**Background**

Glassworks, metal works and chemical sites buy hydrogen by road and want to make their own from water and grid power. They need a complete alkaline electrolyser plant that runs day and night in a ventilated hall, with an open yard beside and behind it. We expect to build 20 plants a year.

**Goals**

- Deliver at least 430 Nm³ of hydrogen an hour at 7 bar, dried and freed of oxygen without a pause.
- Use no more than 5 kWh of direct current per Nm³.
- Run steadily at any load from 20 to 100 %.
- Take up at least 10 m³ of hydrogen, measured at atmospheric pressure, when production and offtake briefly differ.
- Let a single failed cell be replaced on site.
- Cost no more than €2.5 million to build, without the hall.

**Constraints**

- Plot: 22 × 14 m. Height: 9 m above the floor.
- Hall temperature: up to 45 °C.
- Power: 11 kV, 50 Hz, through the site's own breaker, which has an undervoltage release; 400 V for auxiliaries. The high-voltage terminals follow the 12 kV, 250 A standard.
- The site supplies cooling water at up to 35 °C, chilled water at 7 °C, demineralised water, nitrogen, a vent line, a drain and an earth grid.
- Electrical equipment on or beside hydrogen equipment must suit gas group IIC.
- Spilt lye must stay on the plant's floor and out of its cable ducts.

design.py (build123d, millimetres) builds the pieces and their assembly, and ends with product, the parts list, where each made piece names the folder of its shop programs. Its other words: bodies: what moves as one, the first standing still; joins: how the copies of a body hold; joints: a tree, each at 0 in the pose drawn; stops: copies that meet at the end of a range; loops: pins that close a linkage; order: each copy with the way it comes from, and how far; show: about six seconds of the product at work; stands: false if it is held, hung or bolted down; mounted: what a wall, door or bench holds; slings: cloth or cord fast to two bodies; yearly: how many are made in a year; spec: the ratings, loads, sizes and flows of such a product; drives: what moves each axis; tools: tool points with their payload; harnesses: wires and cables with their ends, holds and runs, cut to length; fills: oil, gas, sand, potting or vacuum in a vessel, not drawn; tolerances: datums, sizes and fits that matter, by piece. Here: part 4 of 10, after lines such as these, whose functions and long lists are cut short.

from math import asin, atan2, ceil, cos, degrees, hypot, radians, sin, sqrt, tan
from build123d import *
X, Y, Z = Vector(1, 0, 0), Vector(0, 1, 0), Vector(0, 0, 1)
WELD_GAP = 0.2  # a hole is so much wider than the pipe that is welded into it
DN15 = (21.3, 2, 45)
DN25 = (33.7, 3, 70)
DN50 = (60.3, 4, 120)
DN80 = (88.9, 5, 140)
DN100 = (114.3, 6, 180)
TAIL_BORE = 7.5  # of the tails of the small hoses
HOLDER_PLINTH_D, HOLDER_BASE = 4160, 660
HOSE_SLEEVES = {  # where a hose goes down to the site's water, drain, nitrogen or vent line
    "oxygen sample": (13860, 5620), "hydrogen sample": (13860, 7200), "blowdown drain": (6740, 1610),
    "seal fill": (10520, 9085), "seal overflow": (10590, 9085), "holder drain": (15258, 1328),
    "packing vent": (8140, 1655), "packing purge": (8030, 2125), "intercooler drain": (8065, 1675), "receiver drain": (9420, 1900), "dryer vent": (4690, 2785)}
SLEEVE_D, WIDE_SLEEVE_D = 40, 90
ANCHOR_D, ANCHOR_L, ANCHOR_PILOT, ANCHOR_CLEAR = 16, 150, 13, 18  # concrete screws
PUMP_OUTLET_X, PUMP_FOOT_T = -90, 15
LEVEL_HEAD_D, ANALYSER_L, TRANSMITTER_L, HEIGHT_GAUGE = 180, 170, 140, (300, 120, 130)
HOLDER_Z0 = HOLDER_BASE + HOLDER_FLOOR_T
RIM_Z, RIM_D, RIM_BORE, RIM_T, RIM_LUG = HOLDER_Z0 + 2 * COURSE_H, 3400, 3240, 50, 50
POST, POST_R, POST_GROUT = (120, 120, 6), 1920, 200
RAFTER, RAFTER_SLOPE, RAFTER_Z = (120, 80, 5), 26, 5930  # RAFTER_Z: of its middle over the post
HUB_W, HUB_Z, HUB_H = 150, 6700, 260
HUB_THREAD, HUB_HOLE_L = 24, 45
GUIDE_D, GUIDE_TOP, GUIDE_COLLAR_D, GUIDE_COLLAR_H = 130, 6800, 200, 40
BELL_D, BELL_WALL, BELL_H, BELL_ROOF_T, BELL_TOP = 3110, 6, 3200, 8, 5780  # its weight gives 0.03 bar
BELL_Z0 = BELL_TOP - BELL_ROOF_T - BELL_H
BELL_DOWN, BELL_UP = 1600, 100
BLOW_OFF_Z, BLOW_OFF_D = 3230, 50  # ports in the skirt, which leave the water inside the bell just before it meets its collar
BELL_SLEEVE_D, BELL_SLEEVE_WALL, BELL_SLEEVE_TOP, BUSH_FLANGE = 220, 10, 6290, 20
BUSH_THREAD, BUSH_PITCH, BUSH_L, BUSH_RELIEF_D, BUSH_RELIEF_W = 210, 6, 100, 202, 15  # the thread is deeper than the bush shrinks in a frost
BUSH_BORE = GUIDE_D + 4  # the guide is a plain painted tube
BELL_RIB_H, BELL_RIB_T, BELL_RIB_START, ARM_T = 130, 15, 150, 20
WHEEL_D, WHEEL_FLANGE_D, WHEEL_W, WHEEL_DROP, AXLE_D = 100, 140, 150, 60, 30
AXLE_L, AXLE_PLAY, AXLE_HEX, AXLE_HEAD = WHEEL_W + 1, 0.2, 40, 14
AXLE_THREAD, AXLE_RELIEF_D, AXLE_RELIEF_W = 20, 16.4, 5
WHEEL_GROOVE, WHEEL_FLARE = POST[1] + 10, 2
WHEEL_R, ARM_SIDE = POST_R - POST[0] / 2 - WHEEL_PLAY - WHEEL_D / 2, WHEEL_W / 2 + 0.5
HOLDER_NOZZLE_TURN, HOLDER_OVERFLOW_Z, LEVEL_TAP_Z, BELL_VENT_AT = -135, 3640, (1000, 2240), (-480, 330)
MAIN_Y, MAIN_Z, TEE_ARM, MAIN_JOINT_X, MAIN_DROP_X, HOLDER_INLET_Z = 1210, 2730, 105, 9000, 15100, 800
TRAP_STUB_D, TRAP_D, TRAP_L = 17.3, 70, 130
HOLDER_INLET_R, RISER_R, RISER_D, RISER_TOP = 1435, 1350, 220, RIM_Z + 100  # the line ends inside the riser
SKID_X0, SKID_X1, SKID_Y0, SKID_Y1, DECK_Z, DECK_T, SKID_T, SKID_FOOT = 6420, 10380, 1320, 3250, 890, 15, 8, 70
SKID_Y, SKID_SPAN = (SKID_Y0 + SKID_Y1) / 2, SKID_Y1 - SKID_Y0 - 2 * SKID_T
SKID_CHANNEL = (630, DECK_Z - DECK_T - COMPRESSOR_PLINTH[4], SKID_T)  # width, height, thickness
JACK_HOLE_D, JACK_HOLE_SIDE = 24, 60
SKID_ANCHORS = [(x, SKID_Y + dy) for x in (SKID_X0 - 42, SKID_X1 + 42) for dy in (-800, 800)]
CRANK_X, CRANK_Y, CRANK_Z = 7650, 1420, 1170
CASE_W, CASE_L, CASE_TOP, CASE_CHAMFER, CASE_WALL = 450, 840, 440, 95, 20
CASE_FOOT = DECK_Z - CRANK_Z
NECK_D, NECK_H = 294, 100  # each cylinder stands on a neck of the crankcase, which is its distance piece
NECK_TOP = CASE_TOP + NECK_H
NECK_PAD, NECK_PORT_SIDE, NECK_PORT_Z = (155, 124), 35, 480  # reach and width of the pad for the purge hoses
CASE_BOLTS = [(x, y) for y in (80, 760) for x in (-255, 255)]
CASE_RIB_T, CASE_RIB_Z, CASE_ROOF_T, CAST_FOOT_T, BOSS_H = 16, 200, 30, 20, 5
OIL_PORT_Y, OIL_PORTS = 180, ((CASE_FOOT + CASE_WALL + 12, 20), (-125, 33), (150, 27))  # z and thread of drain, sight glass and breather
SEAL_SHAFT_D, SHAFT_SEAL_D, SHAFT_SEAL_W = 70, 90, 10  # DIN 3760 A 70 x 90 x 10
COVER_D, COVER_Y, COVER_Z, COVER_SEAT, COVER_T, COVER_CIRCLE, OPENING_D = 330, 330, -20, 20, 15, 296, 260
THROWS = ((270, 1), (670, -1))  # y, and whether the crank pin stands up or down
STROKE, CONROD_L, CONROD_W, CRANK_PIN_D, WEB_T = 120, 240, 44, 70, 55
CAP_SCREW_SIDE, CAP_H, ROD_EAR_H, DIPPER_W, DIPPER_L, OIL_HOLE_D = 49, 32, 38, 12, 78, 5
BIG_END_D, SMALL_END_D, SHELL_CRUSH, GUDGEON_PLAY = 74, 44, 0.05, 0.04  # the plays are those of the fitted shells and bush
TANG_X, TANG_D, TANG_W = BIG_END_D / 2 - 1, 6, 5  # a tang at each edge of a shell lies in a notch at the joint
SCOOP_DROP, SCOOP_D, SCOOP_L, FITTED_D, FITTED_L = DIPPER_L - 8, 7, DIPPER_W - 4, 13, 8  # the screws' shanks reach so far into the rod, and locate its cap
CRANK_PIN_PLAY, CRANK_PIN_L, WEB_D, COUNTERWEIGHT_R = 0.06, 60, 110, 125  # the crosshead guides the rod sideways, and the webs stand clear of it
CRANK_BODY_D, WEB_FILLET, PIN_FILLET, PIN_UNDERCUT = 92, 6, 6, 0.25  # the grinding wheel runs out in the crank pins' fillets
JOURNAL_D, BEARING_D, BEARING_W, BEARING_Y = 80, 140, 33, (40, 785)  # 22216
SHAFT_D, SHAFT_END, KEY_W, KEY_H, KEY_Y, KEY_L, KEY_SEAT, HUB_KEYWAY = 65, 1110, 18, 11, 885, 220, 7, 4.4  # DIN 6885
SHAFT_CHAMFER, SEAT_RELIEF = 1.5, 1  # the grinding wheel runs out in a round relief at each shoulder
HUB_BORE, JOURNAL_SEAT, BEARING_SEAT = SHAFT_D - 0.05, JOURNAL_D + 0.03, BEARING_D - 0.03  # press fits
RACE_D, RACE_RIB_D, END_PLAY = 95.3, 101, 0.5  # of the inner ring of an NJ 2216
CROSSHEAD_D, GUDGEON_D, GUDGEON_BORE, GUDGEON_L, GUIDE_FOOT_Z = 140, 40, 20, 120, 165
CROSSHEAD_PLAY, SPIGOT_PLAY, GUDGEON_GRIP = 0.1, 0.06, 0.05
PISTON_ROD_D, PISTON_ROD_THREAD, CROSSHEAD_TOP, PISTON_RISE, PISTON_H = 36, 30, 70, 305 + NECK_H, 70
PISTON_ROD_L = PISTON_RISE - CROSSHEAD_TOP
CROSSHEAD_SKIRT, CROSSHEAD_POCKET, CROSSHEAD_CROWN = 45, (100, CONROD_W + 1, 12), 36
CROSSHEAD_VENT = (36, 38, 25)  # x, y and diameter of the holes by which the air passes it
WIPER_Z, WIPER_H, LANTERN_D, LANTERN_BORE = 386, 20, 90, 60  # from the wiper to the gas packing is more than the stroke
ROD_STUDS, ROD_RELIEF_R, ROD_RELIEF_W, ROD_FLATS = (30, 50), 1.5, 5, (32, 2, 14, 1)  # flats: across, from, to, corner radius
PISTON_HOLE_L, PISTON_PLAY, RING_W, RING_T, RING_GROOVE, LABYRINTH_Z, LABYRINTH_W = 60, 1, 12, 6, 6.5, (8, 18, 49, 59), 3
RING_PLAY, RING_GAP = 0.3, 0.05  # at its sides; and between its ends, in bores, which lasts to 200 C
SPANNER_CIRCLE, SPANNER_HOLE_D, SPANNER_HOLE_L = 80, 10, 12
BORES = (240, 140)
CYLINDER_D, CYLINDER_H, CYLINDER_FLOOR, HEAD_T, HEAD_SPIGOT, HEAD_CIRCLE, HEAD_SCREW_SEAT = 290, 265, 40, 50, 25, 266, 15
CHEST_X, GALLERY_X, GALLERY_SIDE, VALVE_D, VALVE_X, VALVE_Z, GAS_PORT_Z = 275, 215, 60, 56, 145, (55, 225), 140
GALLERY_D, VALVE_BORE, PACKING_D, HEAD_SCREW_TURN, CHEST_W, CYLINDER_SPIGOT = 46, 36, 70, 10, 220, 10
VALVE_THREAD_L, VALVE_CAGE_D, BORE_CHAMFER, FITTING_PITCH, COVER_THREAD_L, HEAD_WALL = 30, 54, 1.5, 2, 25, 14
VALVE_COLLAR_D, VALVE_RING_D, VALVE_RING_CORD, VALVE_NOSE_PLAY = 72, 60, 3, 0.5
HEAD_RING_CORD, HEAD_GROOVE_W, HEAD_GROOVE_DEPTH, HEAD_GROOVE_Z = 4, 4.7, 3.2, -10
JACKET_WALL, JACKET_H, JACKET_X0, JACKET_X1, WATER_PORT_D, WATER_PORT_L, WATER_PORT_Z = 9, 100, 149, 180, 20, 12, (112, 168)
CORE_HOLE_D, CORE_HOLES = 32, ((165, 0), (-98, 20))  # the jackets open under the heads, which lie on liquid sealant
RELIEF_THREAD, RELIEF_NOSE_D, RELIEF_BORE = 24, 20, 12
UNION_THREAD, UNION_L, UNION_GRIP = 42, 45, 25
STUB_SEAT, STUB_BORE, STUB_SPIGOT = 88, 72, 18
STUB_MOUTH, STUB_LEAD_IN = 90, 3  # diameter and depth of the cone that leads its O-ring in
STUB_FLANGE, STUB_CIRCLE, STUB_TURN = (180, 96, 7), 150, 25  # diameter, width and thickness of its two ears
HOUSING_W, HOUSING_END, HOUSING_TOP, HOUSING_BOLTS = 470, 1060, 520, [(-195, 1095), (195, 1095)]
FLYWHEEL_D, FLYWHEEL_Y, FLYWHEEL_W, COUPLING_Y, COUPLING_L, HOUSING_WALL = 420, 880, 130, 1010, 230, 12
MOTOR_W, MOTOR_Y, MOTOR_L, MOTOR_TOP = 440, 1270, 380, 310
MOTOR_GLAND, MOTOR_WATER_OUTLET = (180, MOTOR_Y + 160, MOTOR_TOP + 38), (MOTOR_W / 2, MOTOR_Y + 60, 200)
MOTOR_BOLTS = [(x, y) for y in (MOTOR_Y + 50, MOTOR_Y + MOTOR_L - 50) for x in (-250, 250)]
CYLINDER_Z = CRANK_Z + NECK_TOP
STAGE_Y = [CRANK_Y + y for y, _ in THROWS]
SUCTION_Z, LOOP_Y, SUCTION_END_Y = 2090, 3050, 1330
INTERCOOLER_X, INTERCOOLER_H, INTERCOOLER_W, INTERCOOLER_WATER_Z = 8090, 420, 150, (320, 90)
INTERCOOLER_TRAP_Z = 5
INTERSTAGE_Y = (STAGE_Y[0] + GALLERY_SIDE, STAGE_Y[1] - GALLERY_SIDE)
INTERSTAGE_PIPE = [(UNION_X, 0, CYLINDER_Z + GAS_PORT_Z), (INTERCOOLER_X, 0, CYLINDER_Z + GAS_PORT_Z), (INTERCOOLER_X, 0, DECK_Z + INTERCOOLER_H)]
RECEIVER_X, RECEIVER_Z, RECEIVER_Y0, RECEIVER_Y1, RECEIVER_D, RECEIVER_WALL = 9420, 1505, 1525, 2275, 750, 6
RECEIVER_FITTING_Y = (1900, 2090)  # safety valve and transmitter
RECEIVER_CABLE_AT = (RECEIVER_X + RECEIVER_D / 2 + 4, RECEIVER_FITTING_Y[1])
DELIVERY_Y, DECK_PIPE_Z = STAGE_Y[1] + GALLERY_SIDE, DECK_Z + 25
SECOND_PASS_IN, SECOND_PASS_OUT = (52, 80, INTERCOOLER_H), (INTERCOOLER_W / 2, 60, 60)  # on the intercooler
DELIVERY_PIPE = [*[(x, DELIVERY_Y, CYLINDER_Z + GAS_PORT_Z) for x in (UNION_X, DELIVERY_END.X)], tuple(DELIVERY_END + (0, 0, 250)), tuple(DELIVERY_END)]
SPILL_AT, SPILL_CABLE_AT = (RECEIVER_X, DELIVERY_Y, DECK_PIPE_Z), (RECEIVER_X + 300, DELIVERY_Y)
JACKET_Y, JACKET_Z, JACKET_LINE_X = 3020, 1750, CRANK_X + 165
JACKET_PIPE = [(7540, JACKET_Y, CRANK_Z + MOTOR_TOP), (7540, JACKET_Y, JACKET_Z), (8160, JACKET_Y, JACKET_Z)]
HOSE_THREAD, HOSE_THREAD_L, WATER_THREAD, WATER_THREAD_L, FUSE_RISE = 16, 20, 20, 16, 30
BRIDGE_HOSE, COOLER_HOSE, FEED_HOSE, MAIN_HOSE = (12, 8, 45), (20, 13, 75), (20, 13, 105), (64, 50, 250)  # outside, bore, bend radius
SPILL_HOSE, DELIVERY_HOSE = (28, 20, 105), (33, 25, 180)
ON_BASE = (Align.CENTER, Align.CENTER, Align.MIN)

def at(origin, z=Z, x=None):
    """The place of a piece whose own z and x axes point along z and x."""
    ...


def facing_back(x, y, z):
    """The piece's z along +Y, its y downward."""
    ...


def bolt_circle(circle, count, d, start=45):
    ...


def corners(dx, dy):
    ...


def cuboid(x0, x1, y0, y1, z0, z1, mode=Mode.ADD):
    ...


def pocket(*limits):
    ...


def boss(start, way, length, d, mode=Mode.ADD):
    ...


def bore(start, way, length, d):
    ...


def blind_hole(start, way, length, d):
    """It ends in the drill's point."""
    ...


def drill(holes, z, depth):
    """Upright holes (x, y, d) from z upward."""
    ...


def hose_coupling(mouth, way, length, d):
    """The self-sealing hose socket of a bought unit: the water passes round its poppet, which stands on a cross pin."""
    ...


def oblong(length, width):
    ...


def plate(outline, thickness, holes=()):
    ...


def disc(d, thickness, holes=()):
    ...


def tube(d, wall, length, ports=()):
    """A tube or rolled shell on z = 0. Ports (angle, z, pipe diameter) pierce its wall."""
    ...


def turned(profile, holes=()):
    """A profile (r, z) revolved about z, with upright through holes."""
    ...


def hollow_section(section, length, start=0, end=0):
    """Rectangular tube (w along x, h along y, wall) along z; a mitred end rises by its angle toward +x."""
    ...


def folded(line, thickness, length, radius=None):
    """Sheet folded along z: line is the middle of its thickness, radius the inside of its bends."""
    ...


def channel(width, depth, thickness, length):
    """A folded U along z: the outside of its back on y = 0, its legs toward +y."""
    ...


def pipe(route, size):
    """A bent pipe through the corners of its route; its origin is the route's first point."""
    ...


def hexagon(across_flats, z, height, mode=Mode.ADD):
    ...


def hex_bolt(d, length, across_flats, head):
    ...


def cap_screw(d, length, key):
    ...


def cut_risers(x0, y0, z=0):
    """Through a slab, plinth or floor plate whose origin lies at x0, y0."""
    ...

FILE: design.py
def make_holder_rim():
    """Half of the rim, with the ears that tie two posts, and a lug between them."""
    with BuildPart() as part:
        with BuildSketch():
            Circle(RIM_D / 2)
            Rectangle(2 * RIM_D, RIM_D, align=(Align.CENTER, Align.MIN), mode=Mode.INTERSECT)
            with PolarLocations(0, 2, 45, 180):
                Rectangle(POST_R - POST[0] / 2, POST[1] - 20, align=(Align.MIN, Align.CENTER))
            Rectangle(RIM_LUG, RIM_D / 2 + RIM_LUG, align=(Align.CENTER, Align.MIN))
            Circle(RIM_BORE / 2, mode=Mode.SUBTRACT)
        extrude(amount=RIM_T)
    return part.part


def make_holder_post():
    seat = RAFTER_Z - RAFTER[0] / 2 / cos(radians(RAFTER_SLOPE))
    return hollow_section(POST, seat - HOLDER_BASE + POST_GROUT, 0, -RAFTER_SLOPE)


def make_holder_rafter():
    return hollow_section(RAFTER, (POST_R + POST[0] / 2 - HUB_W / 2) / cos(radians(RAFTER_SLOPE)), RAFTER_SLOPE, RAFTER_SLOPE)


def rafter_place():
    slope = radians(RAFTER_SLOPE)
    return at((POST_R + POST[0] / 2, 0, RAFTER_Z - POST[0] / 2 * tan(slope)), (-cos(slope), 0, sin(slope)), (sin(slope), 0, cos(slope)))


def make_rafter_hub():
    with BuildPart() as part:
        Box(HUB_W, HUB_W, HUB_H, align=ON_BASE)
        bore((0, 0, 0), Z, GUIDE_TOP - HUB_Z, GUIDE_D + WELD_GAP)
        bore((0, 0, HUB_H), -Z, HUB_HOLE_L, HUB_THREAD)
    return part.part


def make_height_transmitter():
    with BuildPart() as part:
        Box(*HEIGHT_GAUGE, align=ON_BASE)
        fillet(part.edges().filter_by(Axis.Z), 15)
        boss((0, 0, 0), -Z, 30, HUB_THREAD)
    return part.part


def make_centre_guide():
    return tube(GUIDE_D, 10, GUIDE_TOP - HOLDER_Z0)


def make_guide_foot():
    """The empty bell comes to rest on it."""
    return tube(GUIDE_COLLAR_D, 20, BELL_Z0 - BUSH_FLANGE - BELL_DOWN - HOLDER_Z0)


def make_guide_collar():
    return disc(GUIDE_COLLAR_D, GUIDE_COLLAR_H, [(0, 0, GUIDE_D + WELD_GAP)])


def make_holder_riser():
    """It stands on the floor and ends above the water."""
    return tube(RISER_D, 5, RISER_TOP - HOLDER_Z0, [(0, HOLDER_INLET_Z - HOLDER_Z0, DN100[0])])


def make_bell_shell():
    """Overfilled, it blows off through four ports, and keeps its water seal."""
    return tube(BELL_D, BELL_WALL, BELL_H, [(angle, BLOW_OFF_Z - BELL_Z0, BLOW_OFF_D - WELD_GAP) for angle in range(45, 360, 90)])


def make_bell_roof():
    return disc(BELL_D, BELL_ROOF_T, [(0, 0, BELL_SLEEVE_D + WELD_GAP), (*BELL_VENT_AT, DN25[0] + WELD_GAP)])


def make_bell_sleeve():
    """It dips as deep as the skirt, so water seals the centre guide too."""
    length = BELL_SLEEVE_TOP - BELL_Z0
    with BuildPart() as part:
        add(tube(BELL_SLEEVE_D, BELL_SLEEVE_WALL, length))
        for z, way in ((0, Z), (length, -Z)):
            bore((0, 0, z), way, BUSH_L + BUSH_PITCH, BUSH_THREAD)
    return part.part


def make_bell_bush():
    """It screws into the sleeve up to its flange."""
    major, relief, inside = BUSH_THREAD / 2, BUSH_RELIEF_D / 2, BUSH_BORE / 2
    return turned([(inside, -BUSH_FLANGE), (BELL_SLEEVE_D / 2, -BUSH_FLANGE), (BELL_SLEEVE_D / 2, 0), (relief, 0), (relief, BUSH_RELIEF_W), (major, BUSH_RELIEF_W),
                   (major, BUSH_L - major + relief), (relief, BUSH_L), (inside, BUSH_L)])


def make_bell_rib():
    length = BELL_D / 2 - 20 - BELL_RIB_START
    return plate([(0, 0), (length, 0), (length, 20), (0, BELL_RIB_H)], BELL_RIB_T)


def make_bell_arm():
    """A roof rib that runs on past the bell's edge to carry a guide wheel; its origin lies beside the bell's axis, ARM_SIDE away."""
    inner, edge, tip = sqrt((BELL_SLEEVE_D / 2) ** 2 - ARM_SIDE ** 2), BELL_D / 2, WHEEL_R + 35
    return plate([(inner, 0), (edge, 0), (edge, -WHEEL_DROP - 60), (tip, -WHEEL_DROP - 35), (tip, 0), (edge, 45), (inner, BELL_RIB_H)], ARM_T, [(WHEEL_R, -WHEEL_DROP, AXLE_THREAD)])


def make_guide_wheel():
    half, groove, tread, flange = WHEEL_W / 2, WHEEL_GROOVE / 2, WHEEL_D / 2, WHEEL_FLANGE_D / 2
    return turned([(AXLE_D / 2, -half), (flange, -half), (flange, -groove - WHEEL_FLARE), (tread, -groove), (tread, groove),
                   (flange, groove + WHEEL_FLARE), (flange, half), (AXLE_D / 2, half)])


def make_wheel_axle():
    with BuildPart() as part:
        boss((0, 0, 0), Z, AXLE_L, AXLE_D - AXLE_PLAY)
        boss((0, 0, 0), -Z, AXLE_RELIEF_W, AXLE_RELIEF_D)
        boss((0, 0, -ARM_T), Z, ARM_T - AXLE_RELIEF_W, AXLE_THREAD)
        hexagon(AXLE_HEX, AXLE_L, AXLE_HEAD)
    return part.part

# ---------------------------------------------------------------- Compressor skid

def compressor_bolts():
    return [(CRANK_X + x, CRANK_Y + y) for x, y in CASE_BOLTS + HOUSING_BOLTS + MOTOR_BOLTS]


def intercooler_bolts():
    return [(INTERCOOLER_X + s * 105, sum(STAGE_Y) / 2) for s in (-1, 1)]


def skid_line():
    """An angle: its web's outside lies on x = 0, its foot points toward +x."""
    half = SKID_T / 2
    return [(-half, SKID_CHANNEL[1]), (-half, half), (SKID_FOOT, half)]


def make_skid_side():
    return folded(skid_line(), SKID_T, SKID_X1 - SKID_X0)


def make_skid_bearer():
    with BuildPart() as part:
        add(folded(skid_line(), SKID_T, SKID_SPAN))
        for x, y in SKID_ANCHORS[2:]:
            bore((x - SKID_X1, 0, SKID_SPAN / 2 + y - SKID_Y), Y, SKID_T, ANCHOR_CLEAR)
        for s in (-1, 1):  # for the levelling jacks
            bore((SKID_ANCHORS[2][0] - SKID_X1, 0, SKID_SPAN / 2 + s * JACK_HOLE_SIDE), Y, SKID_T, JACK_HOLE_D)
    return part.part


def make_skid_channel():
    """Its two webs stand just outside the feet of the crankcase and the motor."""
    return channel(*SKID_CHANNEL, SKID_SPAN)


def make_skid_deck():
    middle = (SKID_X0 + SKID_X1) / 2
    holes = [(*p, 16) for p in compressor_bolts()] + [(*p, 12) for p in intercooler_bolts()] + [(*p, 50) for p in (RECEIVER_CABLE_AT, SPILL_CABLE_AT)]
    with BuildPart() as part:
        add(plate(oblong(SKID_X1 - SKID_X0, SKID_Y1 - SKID_Y0), DECK_T, [(x - middle, y - SKID_Y, d) for x, y, d in holes]))
        cut_risers(middle, SKID_Y)
        drill([(x - middle, y - SKID_Y, SLEEVE_D) for x, y in HOSE_SLEEVES.values()], 0, DECK_T)
    return part.part


def feet(bolts):
    """Cast feet for M16."""
    for x, y in bolts:
        cuboid(x - 35, x + 35, y - 35, y + 35, CASE_FOOT, CASE_FOOT + CAST_FOOT_T)
    drill([(x, y, 18) for x, y in bolts], CASE_FOOT, CAST_FOOT_T)


def head_screws(d):
    return bolt_circle(HEAD_CIRCLE, 4, d, HEAD_SCREW_TURN)


def make_crankcase():
    """Its sump holds the splash oil. The threads of the cylinders' screws take the lifting eyes."""
    half, shoulder, ceiling = CASE_W / 2, CASE_TOP - CASE_CHAMFER, CASE_TOP - CASE_ROOF_T
    with BuildPart() as room:
        with BuildSketch(Plane.XZ.offset(-CASE_WALL)):
            Polygon((0, CASE_FOOT + CASE_WALL), (half - CASE_WALL, CASE_FOOT + CASE_WALL), (half - CASE_WALL, shoulder - 10), (half - CASE_CHAMFER, ceiling), (0, ceiling), align=None)
            mirror(about=Plane.YZ)
        extrude(amount=CASE_L - 2 * CASE_WALL, dir=Y)
        fillet(room.edges(), 8)
        pocket(-CASE_RIB_T / 2, CASE_RIB_T / 2, 0, CASE_L, CASE_RIB_Z, CASE_TOP)
        for y, _ in THROWS:  # ribs tie the crosshead guides to the walls
            pocket(-half, half, y - CASE_RIB_T / 2, y + CASE_RIB_T / 2, CASE_RIB_Z, CASE_TOP)
            bore((0, y, GUIDE_FOOT_Z), Z, CASE_TOP, CROSSHEAD_D + 36)
        bore((0, 0, 0), Y, BEARING_Y[0] + BEARING_W, BEARING_D + 50)
    with BuildPart() as part:
        cuboid(-half, half, 0, CASE_L, CASE_FOOT, CASE_TOP)
        chamfer(part.edges().filter_by(Axis.Y).group_by(Axis.Z)[-1], CASE_CHAMFER)
        add(room.part, mode=Mode.SUBTRACT)
        for y, _ in THROWS:
            boss((0, y, ceiling), Z, NECK_TOP - ceiling, NECK_D)
            cuboid(0, NECK_PAD[0], y - NECK_PAD[1] / 2, y + NECK_PAD[1] / 2, ceiling, NECK_PORT_Z + 22)
            bore((0, y, GUIDE_FOOT_Z), Z, CASE_TOP, CROSSHEAD_D)
            drill([(dx, y + dy, d) for dx, dy, d in head_screws(12)], NECK_TOP - COVER_THREAD_L, COVER_THREAD_L)
            for s in (-1, 1):
                for length, d in ((HOSE_THREAD_L, HOSE_THREAD), (NECK_PAD[0], TAIL_BORE)):
                    bore((NECK_PAD[0], y + s * NECK_PORT_SIDE, NECK_PORT_Z), -X, length, d)
        bore((0, BEARING_Y[0], 0), Y, BEARING_W, BEARING_SEAT)
        bore((0, BEARING_Y[0], 0), -Y, 10, BEARING_D - 14)
        bore((0, CASE_L, 0), -Y, CASE_WALL, OPENING_D)
        boss((-half, COVER_Y, COVER_Z), -X, COVER_SEAT, COVER_D + 10)
        bore((CASE_WALL - half, COVER_Y, COVER_Z), -X, CASE_WALL + COVER_SEAT, OPENING_D)
        for u, v, d in bolt_circle(COVER_CIRCLE, 4, 12):
            bore((-half - COVER_SEAT, COVER_Y + u, COVER_Z + v), X, COVER_THREAD_L, d)
            bore((u, CASE_L, v), -Y, CASE_WALL, d)
        for z, d in OIL_PORTS:
            boss((half, OIL_PORT_Y, z), X, BOSS_H, d + 26)
            bore((half + BOSS_H, OIL_PORT_Y, z), -X, BOSS_H + CASE_WALL + 10, d)
        feet(CASE_BOLTS)
    return part.part


def screw_in(d, length, across_flats, head):
    """The thread and hexagon of a plug or fitting that bears on z = 0."""
    boss((0, 0, 0), -Z, length, d)
    hexagon(across_flats, 0, head)


def make_oil_drain_plug():
    with BuildPart() as part:
        screw_in(OIL_PORTS[0][1], 14, 19, 12)
        boss((0, 0, 0), Z, 4, 25)
    return part.part


def make_oil_sight_glass():
    with BuildPart() as part:
        screw_in(OIL_PORTS[1][1], 14, 41, 9)
        bore((0, 0, 3), -Z, 20, 26)
        bore((0, 0, 7), Z, 2, 28)
    return part.part


def make_crankcase_breather():
    """An elbow with a flame-arresting cap along y; oil is filled through it."""
    with BuildPart() as part:
        screw_in(OIL_PORTS[2][1], 16, 32, 12)
        boss((0, 0, 12), Z, 48, 30)
        boss((0, 0, 42), Y, 50, 26)
        boss((0, 50, 42), Y, 35, 48)
        bore((0, 0, -16), Z, 68, 18)
        bore((0, 0, 42), Y, 75, 16)
        bore((-24, 62, 42), X, 48, 8)
    return part.part


def make_shaft_seal():
    """Its lip faces the oil, toward -z."""
    lip, rim = SEAL_SHAFT_D / 2 - 0.3, SHAFT_SEAL_D / 2 + 0.1
    return turned([(lip + 1.5, 1), (lip + 4, 1), (lip + 4, 7), (rim - 2, 7), (rim - 2, 0), (rim, 0), (rim, SHAFT_SEAL_W), (lip + 2, SHAFT_SEAL_W), (lip, 3)])


def make_inspection_cover():
    crown = OPENING_D / 2
    return turned([(crown - 12, 0), (COVER_D / 2, 0), (COVER_D / 2, COVER_T), (crown, COVER_T), (crown - 4, 50), (0, 50), (0, 38), (crown - 15, 38)], bolt_circle(COVER_CIRCLE, 4, 13.5))


def make_bearing_shield():
    """z = 0 lies on the crankcase's end face, on liquid sealant; the spigot reaches in to the drive-end bearing."""
    depth, spigot = CASE_L - BEARING_Y[1], (OPENING_D - SPIGOT_PLAY) / 2
    seat, throat, seal_floor = BEARING_W - depth, SEAL_SHAFT_D / 2 + 5, COVER_T - SHAFT_SEAL_W
    return turned([(BEARING_SEAT / 2 + 1, -depth), (spigot - 2, -depth), (spigot, 2 - depth), (spigot, 0), (COVER_D / 2, 0), (COVER_D / 2, COVER_T),
                   (SHAFT_SEAL_D / 2 + 0.5, COVER_T), (SHAFT_SEAL_D / 2, COVER_T - 1.5), (SHAFT_SEAL_D / 2, seal_floor), (throat, seal_floor),
                   (throat, seat + 5), (BEARING_D / 2 - 7, seat + 5), (BEARING_D / 2 - 7, seat), (BEARING_SEAT / 2, seat), (BEARING_SEAT / 2, 2 - depth)],
                  bolt_circle(COVER_CIRCLE, 4, 13.5))


def make_main_bearing_outer_ring():
    return tube(BEARING_D, 9, BEARING_W)


def make_main_bearing_inner_ring():
    rollers = BEARING_D / 2 - 9.05
    return turned([(JOURNAL_D / 2, 0), (48, 0), (48, 3), (rollers, 3), (rollers, BEARING_W - 3), (48, BEARING_W - 3), (48, BEARING_W), (JOURNAL_D / 2, BEARING_W)])


def make_floating_bearing_outer_ring():
    """With its rollers, in which the inner ring slides as the shaft warms. It stops the shaft toward the front, and the bearing at the drive end toward the back."""
    rollers, ring = RACE_D / 2 + 0.05, BEARING_D / 2 - 9
    return turned([(BEARING_D / 2, 0), (ring, 0), (ring, 3), (rollers, 3), (rollers, BEARING_W - 3), (ring, BEARING_W - 3), (ring, BEARING_W), (BEARING_D / 2, BEARING_W)])


def make_floating_bearing_inner_ring():
    """Its rib lies between the rollers and the shaft's shoulder."""
    rib = BEARING_W - 3 + END_PLAY
    return turned([(JOURNAL_D / 2, 0), (RACE_D / 2, 0), (RACE_D / 2, rib), (RACE_RIB_D / 2, rib), (RACE_RIB_D / 2, BEARING_W), (JOURNAL_D / 2, BEARING_W)])


def crank_web():
    """Round the pin, which lies toward +y, and spread to a counterweight on the other side."""
    with BuildSketch() as sketch:
        Polygon((0, STROKE / 2), (0, -2 * STROKE), (2 * STROKE, -2 * STROKE), (2 * STROKE, 0), (COUNTERWEIGHT_R, 0), (WEB_D / 2, 10), (WEB_D / 2, STROKE / 2), align=None)
        mirror(about=Plane.YZ)
        Circle(COUNTERWEIGHT_R, mode=Mode.INTERSECT)
        with Locations((0, STROKE / 2)):
            Circle(WEB_D / 2)
    return sketch.sketch


def pin_fillet_centre():
    """Its radius, and its distance from the middle of the crank pin."""
    return (CRANK_PIN_D - CRANK_PIN_PLAY) / 2 + PIN_FILLET - PIN_UNDERCUT, CRANK_PIN_L / 2 - PIN_FILLET


def crank_pin():
    """Along z, with a fillet to each web."""
    radius, side = pin_fillet_centre()
    with BuildPart() as part:
        with BuildSketch(Plane.XZ):
            Rectangle((CRANK_PIN_D - CRANK_PIN_PLAY) / 2, CRANK_PIN_L, align=(Align.MIN, Align.CENTER))
            with GridLocations(0, CRANK_PIN_L - PIN_FILLET, 1, 2):
                Rectangle(radius, PIN_FILLET, align=(Align.MIN, Align.CENTER))
            with Locations((radius, -side), (radius, side)):
                Circle(PIN_FILLET, mode=Mode.SUBTRACT)
        revolve(axis=Axis.Z)
    return part.part


def crank_seats():
    """Diameter, y of the shoulder and y of the free end: for the two bearings, the seal, and the hubs."""
    front, rear = BEARING_Y
    return [(JOURNAL_SEAT, front + BEARING_W, front), (JOURNAL_SEAT, rear, rear + BEARING_W), (SEAL_SHAFT_D, rear + BEARING_W, FLYWHEEL_Y), (SHAFT_D, FLYWHEEL_Y, SHAFT_END)]


def make_crankshaft():
    gap, web, pin = CRANK_PIN_L / 2, crank_web(), crank_pin()
    with BuildPart() as part:
        boss((0, BEARING_Y[0] + BEARING_W, 0), Y, BEARING_Y[1] - BEARING_Y[0] - BEARING_W, CRANK_BODY_D)
        for d, shoulder, free_end in crank_seats():
            way = Y if free_end > shoulder else -Y
            boss(Y * shoulder, way, abs(free_end - shoulder), d)
            with Locations(at(Y * shoulder + way * SEAT_RELIEF, Y)):
                Torus(d / 2, SEAT_RELIEF, mode=Mode.SUBTRACT)
        ends = part.edges().filter_by(GeomType.CIRCLE).sort_by(Axis.Y)
        chamfer([ends[0], ends[-1]], SHAFT_CHAMFER)
        for y, up in THROWS:
            for s in (-1, 1):
                extrude(at((0, y + s * gap, 0), -Y, X * up) * web, WEB_T, dir=Y * s)
            pocket(-STROKE, STROKE, y - gap, y + gap, -STROKE, STROKE)
            add(facing_back(0, y, up * STROKE / 2) * pin)
        fillet(part.edges().filter_by(GeomType.CIRCLE).filter_by(lambda edge: abs(2 * edge.radius - CRANK_BODY_D) < 0.01).sort_by(Axis.Y)[1:-1], WEB_FILLET)
        with BuildSketch(Plane.XY.offset(SHAFT_D / 2 - KEY_SEAT)):
            with Locations((0, KEY_Y + KEY_L / 2)):
                SlotOverall(KEY_L, KEY_W, rotation=90)
        extrude(amount=KEY_H, mode=Mode.SUBTRACT)
    return part.part


def make_shaft_key():
    with BuildPart() as part:
        with BuildSketch():
            SlotOverall(KEY_L, KEY_W, rotation=90)
        extrude(amount=KEY_H)
    return part.part


def keyed(profile):
    with BuildPart() as part:
        add(turned(profile))
        pocket(-KEY_W / 2, KEY_W / 2, -SHAFT_D / 2 - HUB_KEYWAY, 0, 0, max(z for _, z in profile))
    return part.part


def flywheel_profile():
    inside, rim = HUB_BORE / 2, FLYWHEEL_D / 2
    return [(inside, 0), (rim, 0), (rim, FLYWHEEL_W), (rim - 60, FLYWHEEL_W), (rim - 65, 40), (65, 40), (60, FLYWHEEL_W), (inside, FLYWHEEL_W)]


def sling_holes():
    return bolt_circle(FLYWHEEL_D / 2, 4, 40)


def make_flywheel():
    with BuildPart() as part:
        add(keyed(flywheel_profile()))
        drill(sling_holes(), 0, FLYWHEEL_W)
    return part.part


def make_shaft_coupling():
    return keyed([(HUB_BORE / 2, 0), (58, 0), (58, 70), (80, 70), (80, COUPLING_L - 70), (58, COUPLING_L - 70), (58, COUPLING_L), (HUB_BORE / 2, COUPLING_L)])


def conrod_outline():
    """From the joint of the big end, y = 0, to the small end."""
    half = CAP_SCREW_SIDE + 13
    with BuildSketch() as sketch:
        Polygon((0, 0), (half, 0), (half, ROD_EAR_H), (34, ROD_EAR_H), (22, 60), (17, CONROD_L), (0, CONROD_L), align=None)
        mirror(about=Plane.YZ)
        with Locations((0, CONROD_L)):
            Circle(GUDGEON_D / 2 + 12)
        fillet(sketch.vertices().filter_by(lambda v: 1 < abs(v.X) < half - 1 and 1 < v.Y < CONROD_L - 1), 12)
    return sketch.sketch


def cap_outline():
    """The big end's cap, with the dipper that throws the oil, and scoops it up to the shells."""
    with BuildSketch() as sketch:
        Circle(CRANK_PIN_D / 2 + 13)
        SlotOverall(2 * DIPPER_L, DIPPER_W, rotation=90)
        Rectangle(2 * CAP_SCREW_SIDE + 26, 2 * CAP_H)
        fillet(sketch.vertices().filter_by(lambda v: abs(v.X) < CAP_SCREW_SIDE and CAP_H - 1 < -v.Y < 2 * CAP_H), 8.5)
        Rectangle(4 * DIPPER_L, DIPPER_L + 1, align=(Align.CENTER, Align.MAX), mode=Mode.INTERSECT)
    return sketch.sketch


def make_connecting_rod():
    outline = conrod_outline()
    with BuildPart() as part:
        extrude(outline, CONROD_W / 2, both=True)
        drill([(0, 0, BIG_END_D), (0, CONROD_L, SMALL_END_D)], -CONROD_W / 2, CONROD_W)
        bore((0, CONROD_L, 0), Y, GUDGEON_D, OIL_HOLE_D)
        for s in (-1, 1):
            bore((TANG_X, 0, s * CONROD_W / 2), -Z * s, TANG_W, TANG_D)
            bore((s * CAP_SCREW_SIDE, 0, 0), Y, ROD_EAR_H, 12)
            bore((s * CAP_SCREW_SIDE, 0, 0), Y, FITTED_L + 2, FITTED_D)
    return part.part


def make_big_end_cap():
    outline = cap_outline()
    with BuildPart() as part:
        extrude(outline, CONROD_W / 2, both=True)
        drill([(0, 0, BIG_END_D)], -CONROD_W / 2, CONROD_W)
        bore((0, 0, 0), -Y, SCOOP_DROP, OIL_HOLE_D)
        blind_hole((-DIPPER_W / 2, -SCOOP_DROP, 0), X, SCOOP_L, SCOOP_D)
        for s in (-1, 1):
            bore((-TANG_X, 0, s * CONROD_W / 2), -Z * s, TANG_W, TANG_D)
            bore((s * CAP_SCREW_SIDE, 0, 0), -Y, CAP_H, FITTED_D)
    return part.part


def make_cap_screw():
    with BuildPart() as part:
        add(cap_screw(12, 65, 10))
        boss((0, 0, 0), -Z, CAP_H + FITTED_L, FITTED_D - 0.02)
    return part.part


def make_big_end_shell():
    """The half toward +y, drawn free; the cap crushes the pair tight, and its bore to size."""
    with BuildPart() as part:
        Cylinder((BIG_END_D + SHELL_CRUSH) / 2, CONROD_W)
        for s in (-1, 1):
            boss((TANG_X, 0, s * CONROD_W / 2), -Z * s, TANG_W - 0.2, TANG_D - 0.2)
        Hole((CRANK_PIN_D + SHELL_CRUSH) / 2)
        split(bisect_by=Plane.ZX)
        bore((0, 0, 0), Y, BIG_END_D, OIL_HOLE_D)
    return part.part


def make_small_end_bush():
    with BuildPart() as part:
        Cylinder((SMALL_END_D + SHELL_CRUSH) / 2, CONROD_W)
        Hole((GUDGEON_D + GUDGEON_GRIP + GUDGEON_PLAY + SHELL_CRUSH) / 2)
        bore((0, 0, 0), Y, SMALL_END_D, OIL_HOLE_D)
    return part.part


def make_crosshead():
    """The origin is the middle of its pin."""
    with BuildPart() as part:
        boss((0, 0, -CROSSHEAD_SKIRT), Z, CROSSHEAD_TOP + CROSSHEAD_SKIRT, CROSSHEAD_D - CROSSHEAD_PLAY)
        chamfer(part.edges().filter_by(GeomType.CIRCLE), 2)
        with BuildSketch(Plane.XY.offset(CROSSHEAD_CROWN)):
            RectangleRounded(*CROSSHEAD_POCKET)
        extrude(amount=-CROSSHEAD_CROWN - CROSSHEAD_SKIRT, mode=Mode.SUBTRACT)
        bore((0, -CROSSHEAD_D / 2, 0), Y, CROSSHEAD_D, GUDGEON_D)
        bore((0, 0, CROSSHEAD_CROWN), Z, CROSSHEAD_TOP, PISTON_ROD_THREAD)
        drill([(x, y, CROSSHEAD_VENT[2]) for x, y in corners(*CROSSHEAD_VENT[:2])], -CROSSHEAD_SKIRT, CROSSHEAD_SKIRT + CROSSHEAD_TOP)
    return part.part


def make_crosshead_pin():
    with BuildPart() as part:
        Cylinder((GUDGEON_D + GUDGEON_GRIP) / 2, GUDGEON_L)
        chamfer(part.edges().filter_by(GeomType.CIRCLE), 1)
        Hole(GUDGEON_BORE / 2)
    return part.part


def make_piston_rod():
    """z = 0 is the shoulder on the crosshead; both studs are set in thread lock."""
    across, low, high, corner = ROD_FLATS
    with BuildPart() as part:
        boss((0, 0, 0), Z, PISTON_ROD_L, PISTON_ROD_D)
        boss((0, 0, -ROD_STUDS[0]), Z, PISTON_ROD_L + sum(ROD_STUDS), PISTON_ROD_THREAD)
        with BuildSketch(Plane.XZ):
            with Locations((PISTON_ROD_THREAD / 2, -ROD_RELIEF_W / 2), (PISTON_ROD_THREAD / 2, PISTON_ROD_L + ROD_RELIEF_W / 2)):
                SlotOverall(ROD_RELIEF_W, 2 * ROD_RELIEF_R, rotation=90)
        revolve(axis=Axis.Z, mode=Mode.SUBTRACT)
        with BuildSketch(Plane.XZ):
            with Locations((-across, (low + high) / 2), (across, (low + high) / 2)):
                RectangleRounded(across, high - low, corner)
        extrude(amount=PISTON_ROD_D, both=True, mode=Mode.SUBTRACT)
        ends = part.edges().filter_by(GeomType.CIRCLE).sort_by(Axis.Z)
        chamfer([ends[0], ends[-1]], 1.5)
    return part.part


def piston(bore_d):
    """A dry piston: a PTFE ring between labyrinth grooves, and two holes for a pin spanner."""
    radius = (bore_d - PISTON_PLAY) / 2
    with BuildPart() as part:
        Cylinder(radius, PISTON_H, align=ON_BASE)
        chamfer(part.edges().filter_by(GeomType.CIRCLE), 1)
        with BuildSketch(Plane.XZ):
            with Locations(*[(radius, z + LABYRINTH_W / 2) for z in LABYRINTH_Z]):
                Rectangle(2 * LABYRINTH_W, LABYRINTH_W)
            with Locations((bore_d / 2, PISTON_H / 2)):
                Rectangle(2 * RING_GROOVE, RING_W + RING_PLAY)
        revolve(axis=Axis.Z, mode=Mode.SUBTRACT)
        bore((0, 0, 0), Z, PISTON_HOLE_L, PISTON_ROD_THREAD)
        drill(bolt_circle(SPANNER_CIRCLE, 2, SPANNER_HOLE_D, 0), PISTON_H - SPANNER_HOLE_L, SPANNER_HOLE_L)
    return part.part


def piston_ring(bore_d):
    """Scarf-cut, so that it springs over the piston."""
    with BuildPart() as part:
        add(tube(bore_d - 0.1, RING_T, RING_W))
        with Locations((bore_d / 2, 0, RING_W / 2)):
            Box(4 * RING_T, RING_GAP * bore_d * sin(radians(45)), 3 * RING_W, rotation=(45, 0, 0), mode=Mode.SUBTRACT)
    return part.part


def make_first_stage_ring():
    return piston_ring(BORES[0])


def make_second_stage_ring():
    return piston_ring(BORES[1])


def make_first_stage_piston():
    return piston(BORES[0])


def make_second_stage_piston():
    return piston(BORES[1])


def water_jacket(bore_d):
    """Cored between the valves and galleries, and round the barrel where the head screws leave room."""
    inner, outer, web = bore_d / 2 + JACKET_WALL, HEAD_CIRCLE / 2 - 12, GALLERY_SIDE - VALVE_D / 2 - JACKET_WALL
    with BuildSketch() as sketch:
        with Locations((JACKET_X0, 0)):
            RectangleRounded(JACKET_X1 - JACKET_X0, CHEST_W - 40, 4, align=(Align.MIN, Align.CENTER))
            RectangleRounded(CHEST_X - JACKET_X0 - 20, 2 * web, 3, align=(Align.MIN, Align.CENTER))
        if inner < outer:
            Circle(outer)
            Rectangle(JACKET_X1, 2 * web, align=(Align.MIN, Align.MAX))
            Circle(inner, mode=Mode.SUBTRACT)
    return sketch.sketch


def jacket_port(mouth, way):
    bore(mouth, way, WATER_PORT_L, WATER_PORT_D)
    bore(mouth, way, 25, TAIL_BORE)


def cylinder(bore_d, pipe_sides, water_ports, core_hole):
    """The valve chest lies toward +x, with the suction gallery toward -y and the delivery gallery toward +y."""
    jacket = water_jacket(bore_d)
    with BuildPart() as part:
        boss((0, 0, 0), Z, CYLINDER_H, CYLINDER_D)
        cuboid(0, CHEST_X, -CHEST_W / 2, CHEST_W / 2, 0, CYLINDER_H)
        boss((0, 0, 0), -Z, CYLINDER_SPIGOT, CROSSHEAD_D - SPIGOT_PLAY)
        chamfer(part.faces().sort_by(Axis.Z)[0].edges(), BORE_CHAMFER)
        bore((0, 0, CYLINDER_FLOOR), Z, CYLINDER_H, bore_d)
        chamfer(part.faces().sort_by(Axis.Z)[-1].inner_wires()[0].edges(), BORE_CHAMFER)
        bore((0, 0, -CYLINDER_SPIGOT), Z, CYLINDER_FLOOR + CYLINDER_SPIGOT, PACKING_D)
        extrude(Pos(0, 0, GAS_PORT_Z) * jacket, JACKET_H / 2, both=True, mode=Mode.SUBTRACT)
        bore((*core_hole, GAS_PORT_Z), Z, CYLINDER_H, CORE_HOLE_D)
        for s in (-1, 1):
            bore((GALLERY_X, s * GALLERY_SIDE, VALVE_Z[0]), Z, VALVE_Z[1] - VALVE_Z[0], GALLERY_D)
            for z in VALVE_Z:
                bore((CHEST_X, s * GALLERY_SIDE, z), -X, VALVE_THREAD_L + 5, VALVE_D)
                bore((VALVE_X, s * GALLERY_SIDE, z), X, CHEST_X, VALVE_CAGE_D)
                bore((VALVE_X, s * GALLERY_SIDE, z), -X, VALVE_X, VALVE_BORE)
        for s in pipe_sides:
            bore((GALLERY_X, s * GALLERY_SIDE, GAS_PORT_Z), X, CHEST_X, UNION_THREAD)
        for z in water_ports:
            jacket_port((CHEST_X, 0, z), -X)
        drill(head_screws(13), 0, CYLINDER_H)
    return part.part


def make_first_stage_cylinder():
    with BuildPart() as part:
        add(cylinder(BORES[0], [1], WATER_PORT_Z, CORE_HOLES[0]))
        bore((GALLERY_X, -GALLERY_SIDE, VALVE_Z[1]), Z, CYLINDER_H, GALLERY_D)  # suction comes through the head
        bore((GALLERY_X, GALLERY_SIDE, VALVE_Z[1]), Z, CYLINDER_H, RELIEF_BORE)
    return part.part


def make_second_stage_cylinder():
    with BuildPart() as part:
        add(cylinder(BORES[1], [-1, 1], WATER_PORT_Z[1:], CORE_HOLES[1]))
        jacket_port((JACKET_LINE_X - CRANK_X, CHEST_W / 2, GAS_PORT_Z), -Y)
    return part.part


def seal_groove(bore_d, radius):
    """For an O-ring, in a spigot of that radius."""
    floor, half = bore_d / 2 - HEAD_GROOVE_DEPTH, HEAD_GROOVE_W / 2
    return [(radius, HEAD_GROOVE_Z - half), (floor, HEAD_GROOVE_Z - half), (floor, HEAD_GROOVE_Z + half), (radius, HEAD_GROOVE_Z + half)]


def cylinder_head(bore_d):
    radius = bore_d / 2 - 0.05
    with BuildPart() as part:
        add(turned([(0, -HEAD_SPIGOT), (radius, -HEAD_SPIGOT), *seal_groove(bore_d, radius), (radius, 0), (CYLINDER_D / 2, 0), (CYLINDER_D / 2, HEAD_T), (0, HEAD_T)],
                   head_screws(13)))
        drill(head_screws(20), HEAD_SCREW_SEAT, HEAD_T)
    return part.part


def head_seal(bore_d):
    with BuildPart() as part:
        Torus((bore_d - 7 + HEAD_RING_CORD) / 2, HEAD_RING_CORD / 2)
    return part.part


def make_first_stage_seal():
    return head_seal(BORES[0])


def make_second_stage_seal():
    return head_seal(BORES[1])


def make_pipe_union():
    """A stud coupling whose cutting ring grips the pipe."""
    with BuildPart() as part:
        screw_in(UNION_THREAD, 20, 50, 12)
        boss((0, 0, 12), Z, 10, 45)
        hexagon(50, 22, UNION_L - 22)
        bore((0, 0, -20), Z, UNION_L, DN25[0] - 2 * DN25[1])
        bore((0, 0, UNION_L), -Z, UNION_GRIP, DN25[0])
    return part.part


def make_stage_relief_valve():
    """A cartridge, drawn shut: its disc lifts off the seat in the nose, and the gas leaves by the cross holes."""
    with BuildPart() as part:
        screw_in(RELIEF_THREAD, HEAD_WALL, 32, 14)
        boss((0, 0, 0), Z, 40, 26)
        boss((0, 0, 0), -Z, HEAD_T - 1, RELIEF_NOSE_D - 0.1)
        bore((0, 0, -HEAD_T), Z, 14, RELIEF_BORE)
        bore((0, -RELIEF_NOSE_D, 23 - HEAD_T), Y, 2 * RELIEF_NOSE_D, RELIEF_BORE)
    return part.part


def stub_bolts():
    return bolt_circle(STUB_CIRCLE, 2, 12, STUB_TURN)


def make_first_stage_head():
    """Its hollow arm leads the suction to the gallery, and takes back what the relief valve lets out of the delivery."""
    with BuildPart() as part:
        add(cylinder_head(BORES[0]))
        boss((*CORE_HOLES[0], 0), Z, 10, CORE_HOLE_D + 24)
        for width, z, height, mode in ((GALLERY_D + 30, 0, HEAD_T, Mode.ADD), (GALLERY_D + 6, 10, HEAD_T - HEAD_WALL - 10, Mode.SUBTRACT)):
            with BuildSketch(Plane.XY.offset(z)):
                SlotCenterPoint((GALLERY_X / 2, -GALLERY_SIDE / 2), (0, 0), width)
                SlotCenterPoint((GALLERY_X, 0), (GALLERY_X, GALLERY_SIDE), width - 16)
            extrude(amount=height, mode=mode)
        drill([(GALLERY_X, -GALLERY_SIDE, GALLERY_D), (GALLERY_X, GALLERY_SIDE, RELIEF_NOSE_D)], 0, 20)
        bore((GALLERY_X, GALLERY_SIDE, HEAD_T), -Z, HEAD_WALL, RELIEF_THREAD)
        bore((0, 0, 10), Z, HEAD_T - HEAD_WALL - 10, STUB_SEAT + 12)
        bore((0, 0, 10), Z, HEAD_T, STUB_SEAT)
        with Locations((0, 0, HEAD_T - STUB_LEAD_IN)):
            Cone(STUB_SEAT / 2, STUB_MOUTH / 2, STUB_LEAD_IN, align=ON_BASE, mode=Mode.SUBTRACT)
        drill(stub_bolts(), HEAD_T - COVER_THREAD_L, COVER_THREAD_L)
    return part.part


def make_second_stage_head():
    with BuildPart() as part:
        add(cylinder_head(BORES[1]))
        boss((0, 0, 0), Z, SUCTION_Z - DN100[0] / 2 - CYLINDER_Z - CYLINDER_H, 60)  # the suction pipe lies on this post
    return part.part


def make_head_screw():
    return cap_screw(12, 300, 10)


def stub_profile():
    (inside, spigot, outside, ear), thickness = [d / 2 for d in (STUB_BORE, STUB_SEAT - 0.1, DN80[0], STUB_FLANGE[0])], STUB_FLANGE[2]
    top = SUCTION_Z - 22 - (CYLINDER_Z + CYLINDER_H + HEAD_T)
    return [(inside, -STUB_SPIGOT), (spigot, -STUB_SPIGOT), *seal_groove(STUB_SEAT, spigot), (spigot, 0), (ear, 0), (ear, thickness), (outside, thickness), (outside, top), (inside, top)]


def make_suction_stub():
    """It is welded into the suction loop, above whose floor its lip stands, and is plugged into and bolted on the head, whose top lies at z = 0."""
    with BuildPart() as part:
        add(turned(stub_profile(), bolt_circle(STUB_CIRCLE, 2, 13.5, 0)))
        Box(2 * STUB_FLANGE[0], STUB_FLANGE[1], 2 * STUB_FLANGE[0], mode=Mode.INTERSECT)
    return part.part


def make_stub_bolt():
    return hex_bolt(12, 25, 18, 7.5)


def make_stub_seal():
    return head_seal(STUB_SEAT)


def make_rod_packing():
    """A cartridge: the gas packing above z = 0, its shoulder under the cylinder; then a lantern, which nitrogen sweeps; then the oil wiper, which plugs the guide."""
    inside, lantern, plug, foot = PISTON_ROD_D / 2 + 0.05, LANTERN_D / 2, (CROSSHEAD_D - CROSSHEAD_PLAY) / 2, WIPER_Z - NECK_TOP + CYLINDER_SPIGOT
    with BuildPart() as part:
        add(turned([(inside, foot), (plug - 1, foot), (plug, foot + 2), (plug, foot + WIPER_H), (lantern, foot + WIPER_H), (lantern, 0), (PACKING_D / 2, 0),
                    (PACKING_D / 2, CYLINDER_FLOOR + CYLINDER_SPIGOT), (inside, CYLINDER_FLOOR + CYLINDER_SPIGOT)]))
        bore((0, 0, 0), -Z, -foot - WIPER_H, LANTERN_BORE)
        bore((0, -LANTERN_D, (foot + WIPER_H) / 2), Y, 2 * LANTERN_D, 40)
    return part.part


def make_plate_valve():
    """A screw-in cartridge, drawn open. Only its collar bears, on the chest at z = 0. Its O-rings, drawn squeezed, seal under the collar and round the nose."""
    length, squeezed = CHEST_X - VALVE_X - VALVE_NOSE_PLAY, 0.8 * VALVE_RING_CORD
    rings = [Pos((VALVE_RING_D + VALVE_RING_CORD) / 2, squeezed / 2), Pos((VALVE_CAGE_D - squeezed) / 2, 10 - length) * Rot(0, 0, 90)]
    with BuildPart() as part:
        hexagon(65, 5, 13)
        boss((0, 0, 0), Z, 5, VALVE_COLLAR_D)
        boss((0, 0, 0), -Z, VALVE_THREAD_L, VALVE_D)
        boss((0, 0, 0), -Z, length, VALVE_CAGE_D - 0.2)
        with BuildSketch(Plane.XZ), Locations(*rings):
            Rectangle(VALVE_RING_CORD + 1, squeezed)
        revolve(axis=Axis.Z, mode=Mode.SUBTRACT)
        with BuildSketch(Plane.XZ), Locations(*rings):
            SlotOverall(VALVE_RING_CORD + 0.5, squeezed)
        revolve(axis=Axis.Z)
        bore((0, 0, -30), -Z, CHEST_X, VALVE_BORE)
        bore((0, -VALVE_D, GALLERY_X - CHEST_X), Y, 2 * VALVE_D, VALVE_BORE - 4)
    return part.part


def make_flywheel_housing():
    """It slides over the flywheel until the crankcase shuts its mouth."""
    mouth = HOUSING_W / 2 - HOUSING_WALL
    with BuildPart() as part:
        for wall, mode in ((0, Mode.ADD), (HOUSING_WALL, Mode.SUBTRACT)):
            with BuildSketch(Plane.XZ.offset(-CASE_L - wall)):
                with Locations((0, HOUSING_TOP - HOUSING_W / 2)):
                    Circle(HOUSING_W / 2 - wall)
                    Rectangle(HOUSING_W - 2 * wall, HOUSING_TOP - HOUSING_W / 2 - CASE_FOOT, align=(Align.CENTER, Align.MAX))
            extrude(amount=HOUSING_END - CASE_L - 2 * wall, dir=Y, mode=mode)
        pocket(-mouth, mouth, CASE_L, CASE_L + HOUSING_WALL, CASE_FOOT, FLYWHEEL_D / 2 + 20)
        boss((0, HOUSING_END, 0), Y, MOTOR_Y - HOUSING_END, 260)
        bore((0, CASE_L, 0), Y, MOTOR_Y, 236)
        feet(HOUSING_BOLTS)
    return part.part

def make_compressor_motor_case():
    with BuildPart() as part:
        cuboid(-MOTOR_W / 2, MOTOR_W / 2, MOTOR_Y, MOTOR_Y + MOTOR_L, CASE_FOOT, MOTOR_TOP)
        fillet(part.edges().filter_by(Axis.Z), 15)
        boss((0, MOTOR_Y + 160, MOTOR_TOP), Z, 110, 280)  # terminal box
        fillet(part.edges().group_by(Axis.Z)[-1], 40)
        boss(MOTOR_GLAND, -X, 50, 50)
        feet(MOTOR_BOLTS)
        hose_coupling(MOTOR_WATER_OUTLET, -X, 60, COOLER_HOSE[0])
        pocket(40 - MOTOR_W / 2, MOTOR_W / 2 - 40, MOTOR_Y + 20, MOTOR_Y + MOTOR_L - 20, 180, MOTOR_TOP - 70)  # water jacket
        bore((0, MOTOR_Y, 0), Y, MOTOR_L - 15, SHAFT_D + 0.1)
        bore((0, MOTOR_Y + 59.5, 0), Y, MOTOR_L - 119, 262)
        bore((JACKET_PIPE[0][0] - CRANK_X, JACKET_Y - CRANK_Y, MOTOR_TOP), -Z, 80, DN50[0] - 2 * DN50[1])
    return part.part


def make_compressor_motor_shaft():
    """y = 0 is the motor's face."""
    with BuildPart() as part:
        boss((0, -140, 0), Y, MOTOR_L + 120, SHAFT_D)
        boss((0, 60, 0), Y, MOTOR_L - 120, 260)
        cuboid(-KEY_W / 2, KEY_W / 2, -135, -35, 0, SHAFT_D / 2 + 4)
    return part.part


def make_bolt_m16():
    return hex_bolt(16, 35, 24, 10)


def make_intercooler():
    """A baffle turns the gas over the sump, from which a float trap lets the condensate out. A second pass, beyond the water, cools the delivery."""
    trap = Vector(*HOSE_SLEEVES["intercooler drain"], INTERCOOLER_TRAP_Z) - (INTERCOOLER_X, sum(STAGE_Y) / 2)
    side, half = (INTERSTAGE_Y[1] - INTERSTAGE_Y[0]) / 2, INTERCOOLER_W / 2
    with BuildPart() as part:
        cuboid(-half, half, -side - 50, side + 50, 0, INTERCOOLER_H - 40)
        cuboid(-125, 125, -40, 40, 0, PUMP_FOOT_T)
        drill([(x - INTERCOOLER_X, 0, 13.5) for x, _ in intercooler_bolts()], 0, PUMP_FOOT_T)
        for x0, x1, reach in ((10 - half, 15, side + 30), (20, 32, side + 30), (37, half - 8, side - 30)):  # first pass, water and second pass
            pocket(x0, x1, -reach, reach, 40, INTERCOOLER_H - 60)
        boss(SECOND_PASS_IN, -Z, 40, DN25[0])
        bore(SECOND_PASS_IN, -Z, 70, DN25[0] - 2 * DN25[1])
        hose_coupling(SECOND_PASS_OUT, -X, 25, DELIVERY_HOSE[0])
        cuboid(-half, 15, -2, 2, 120, INTERCOOLER_H - 60)
        boss(trap, Z, 80, TRAP_D)
        bore(trap + Z * 22, Z, 52, TRAP_D - 10)
        bore(trap + Z * 41, Y, TRAP_D, 12)
        hose_coupling(trap, Z, 18, BRIDGE_HOSE[0])
        for y, z in zip((-side, side), INTERCOOLER_WATER_Z):
            boss((0, y, INTERCOOLER_H), -Z, 40, DN25[0])
            bore((0, y, INTERCOOLER_H), -Z, 70, DN25[0] - 2 * DN25[1])
            hose_coupling((half, y, z), -X, 48, COOLER_HOSE[0])
    return part.part


def make_interstage_pipe():
    return pipe(INTERSTAGE_PIPE, DN25)


def make_delivery_pipe():
    return pipe(DELIVERY_PIPE, DN25)


def make_jacket_water_pipe():
    with BuildPart() as part:
        add(pipe(JACKET_PIPE, DN50))
        bore(Vector(JACKET_LINE_X, JACKET_Y, JACKET_Z) - Vector(JACKET_PIPE[0]), -Y, DN50[0], TAIL_BORE)
    return part.part


def make_receiver_shell():
    ports = [(-90, DELIVERY_Y, DN25[0]), (-90, HOSE_SLEEVES["receiver drain"][1], TRAP_STUB_D)] + [(90, y, DN15[0]) for y in RECEIVER_FITTING_Y]
    return tube(RECEIVER_D, RECEIVER_WALL, RECEIVER_Y1 - RECEIVER_Y0, [(angle, RECEIVER_Y1 - y, d) for angle, y, d in ports])
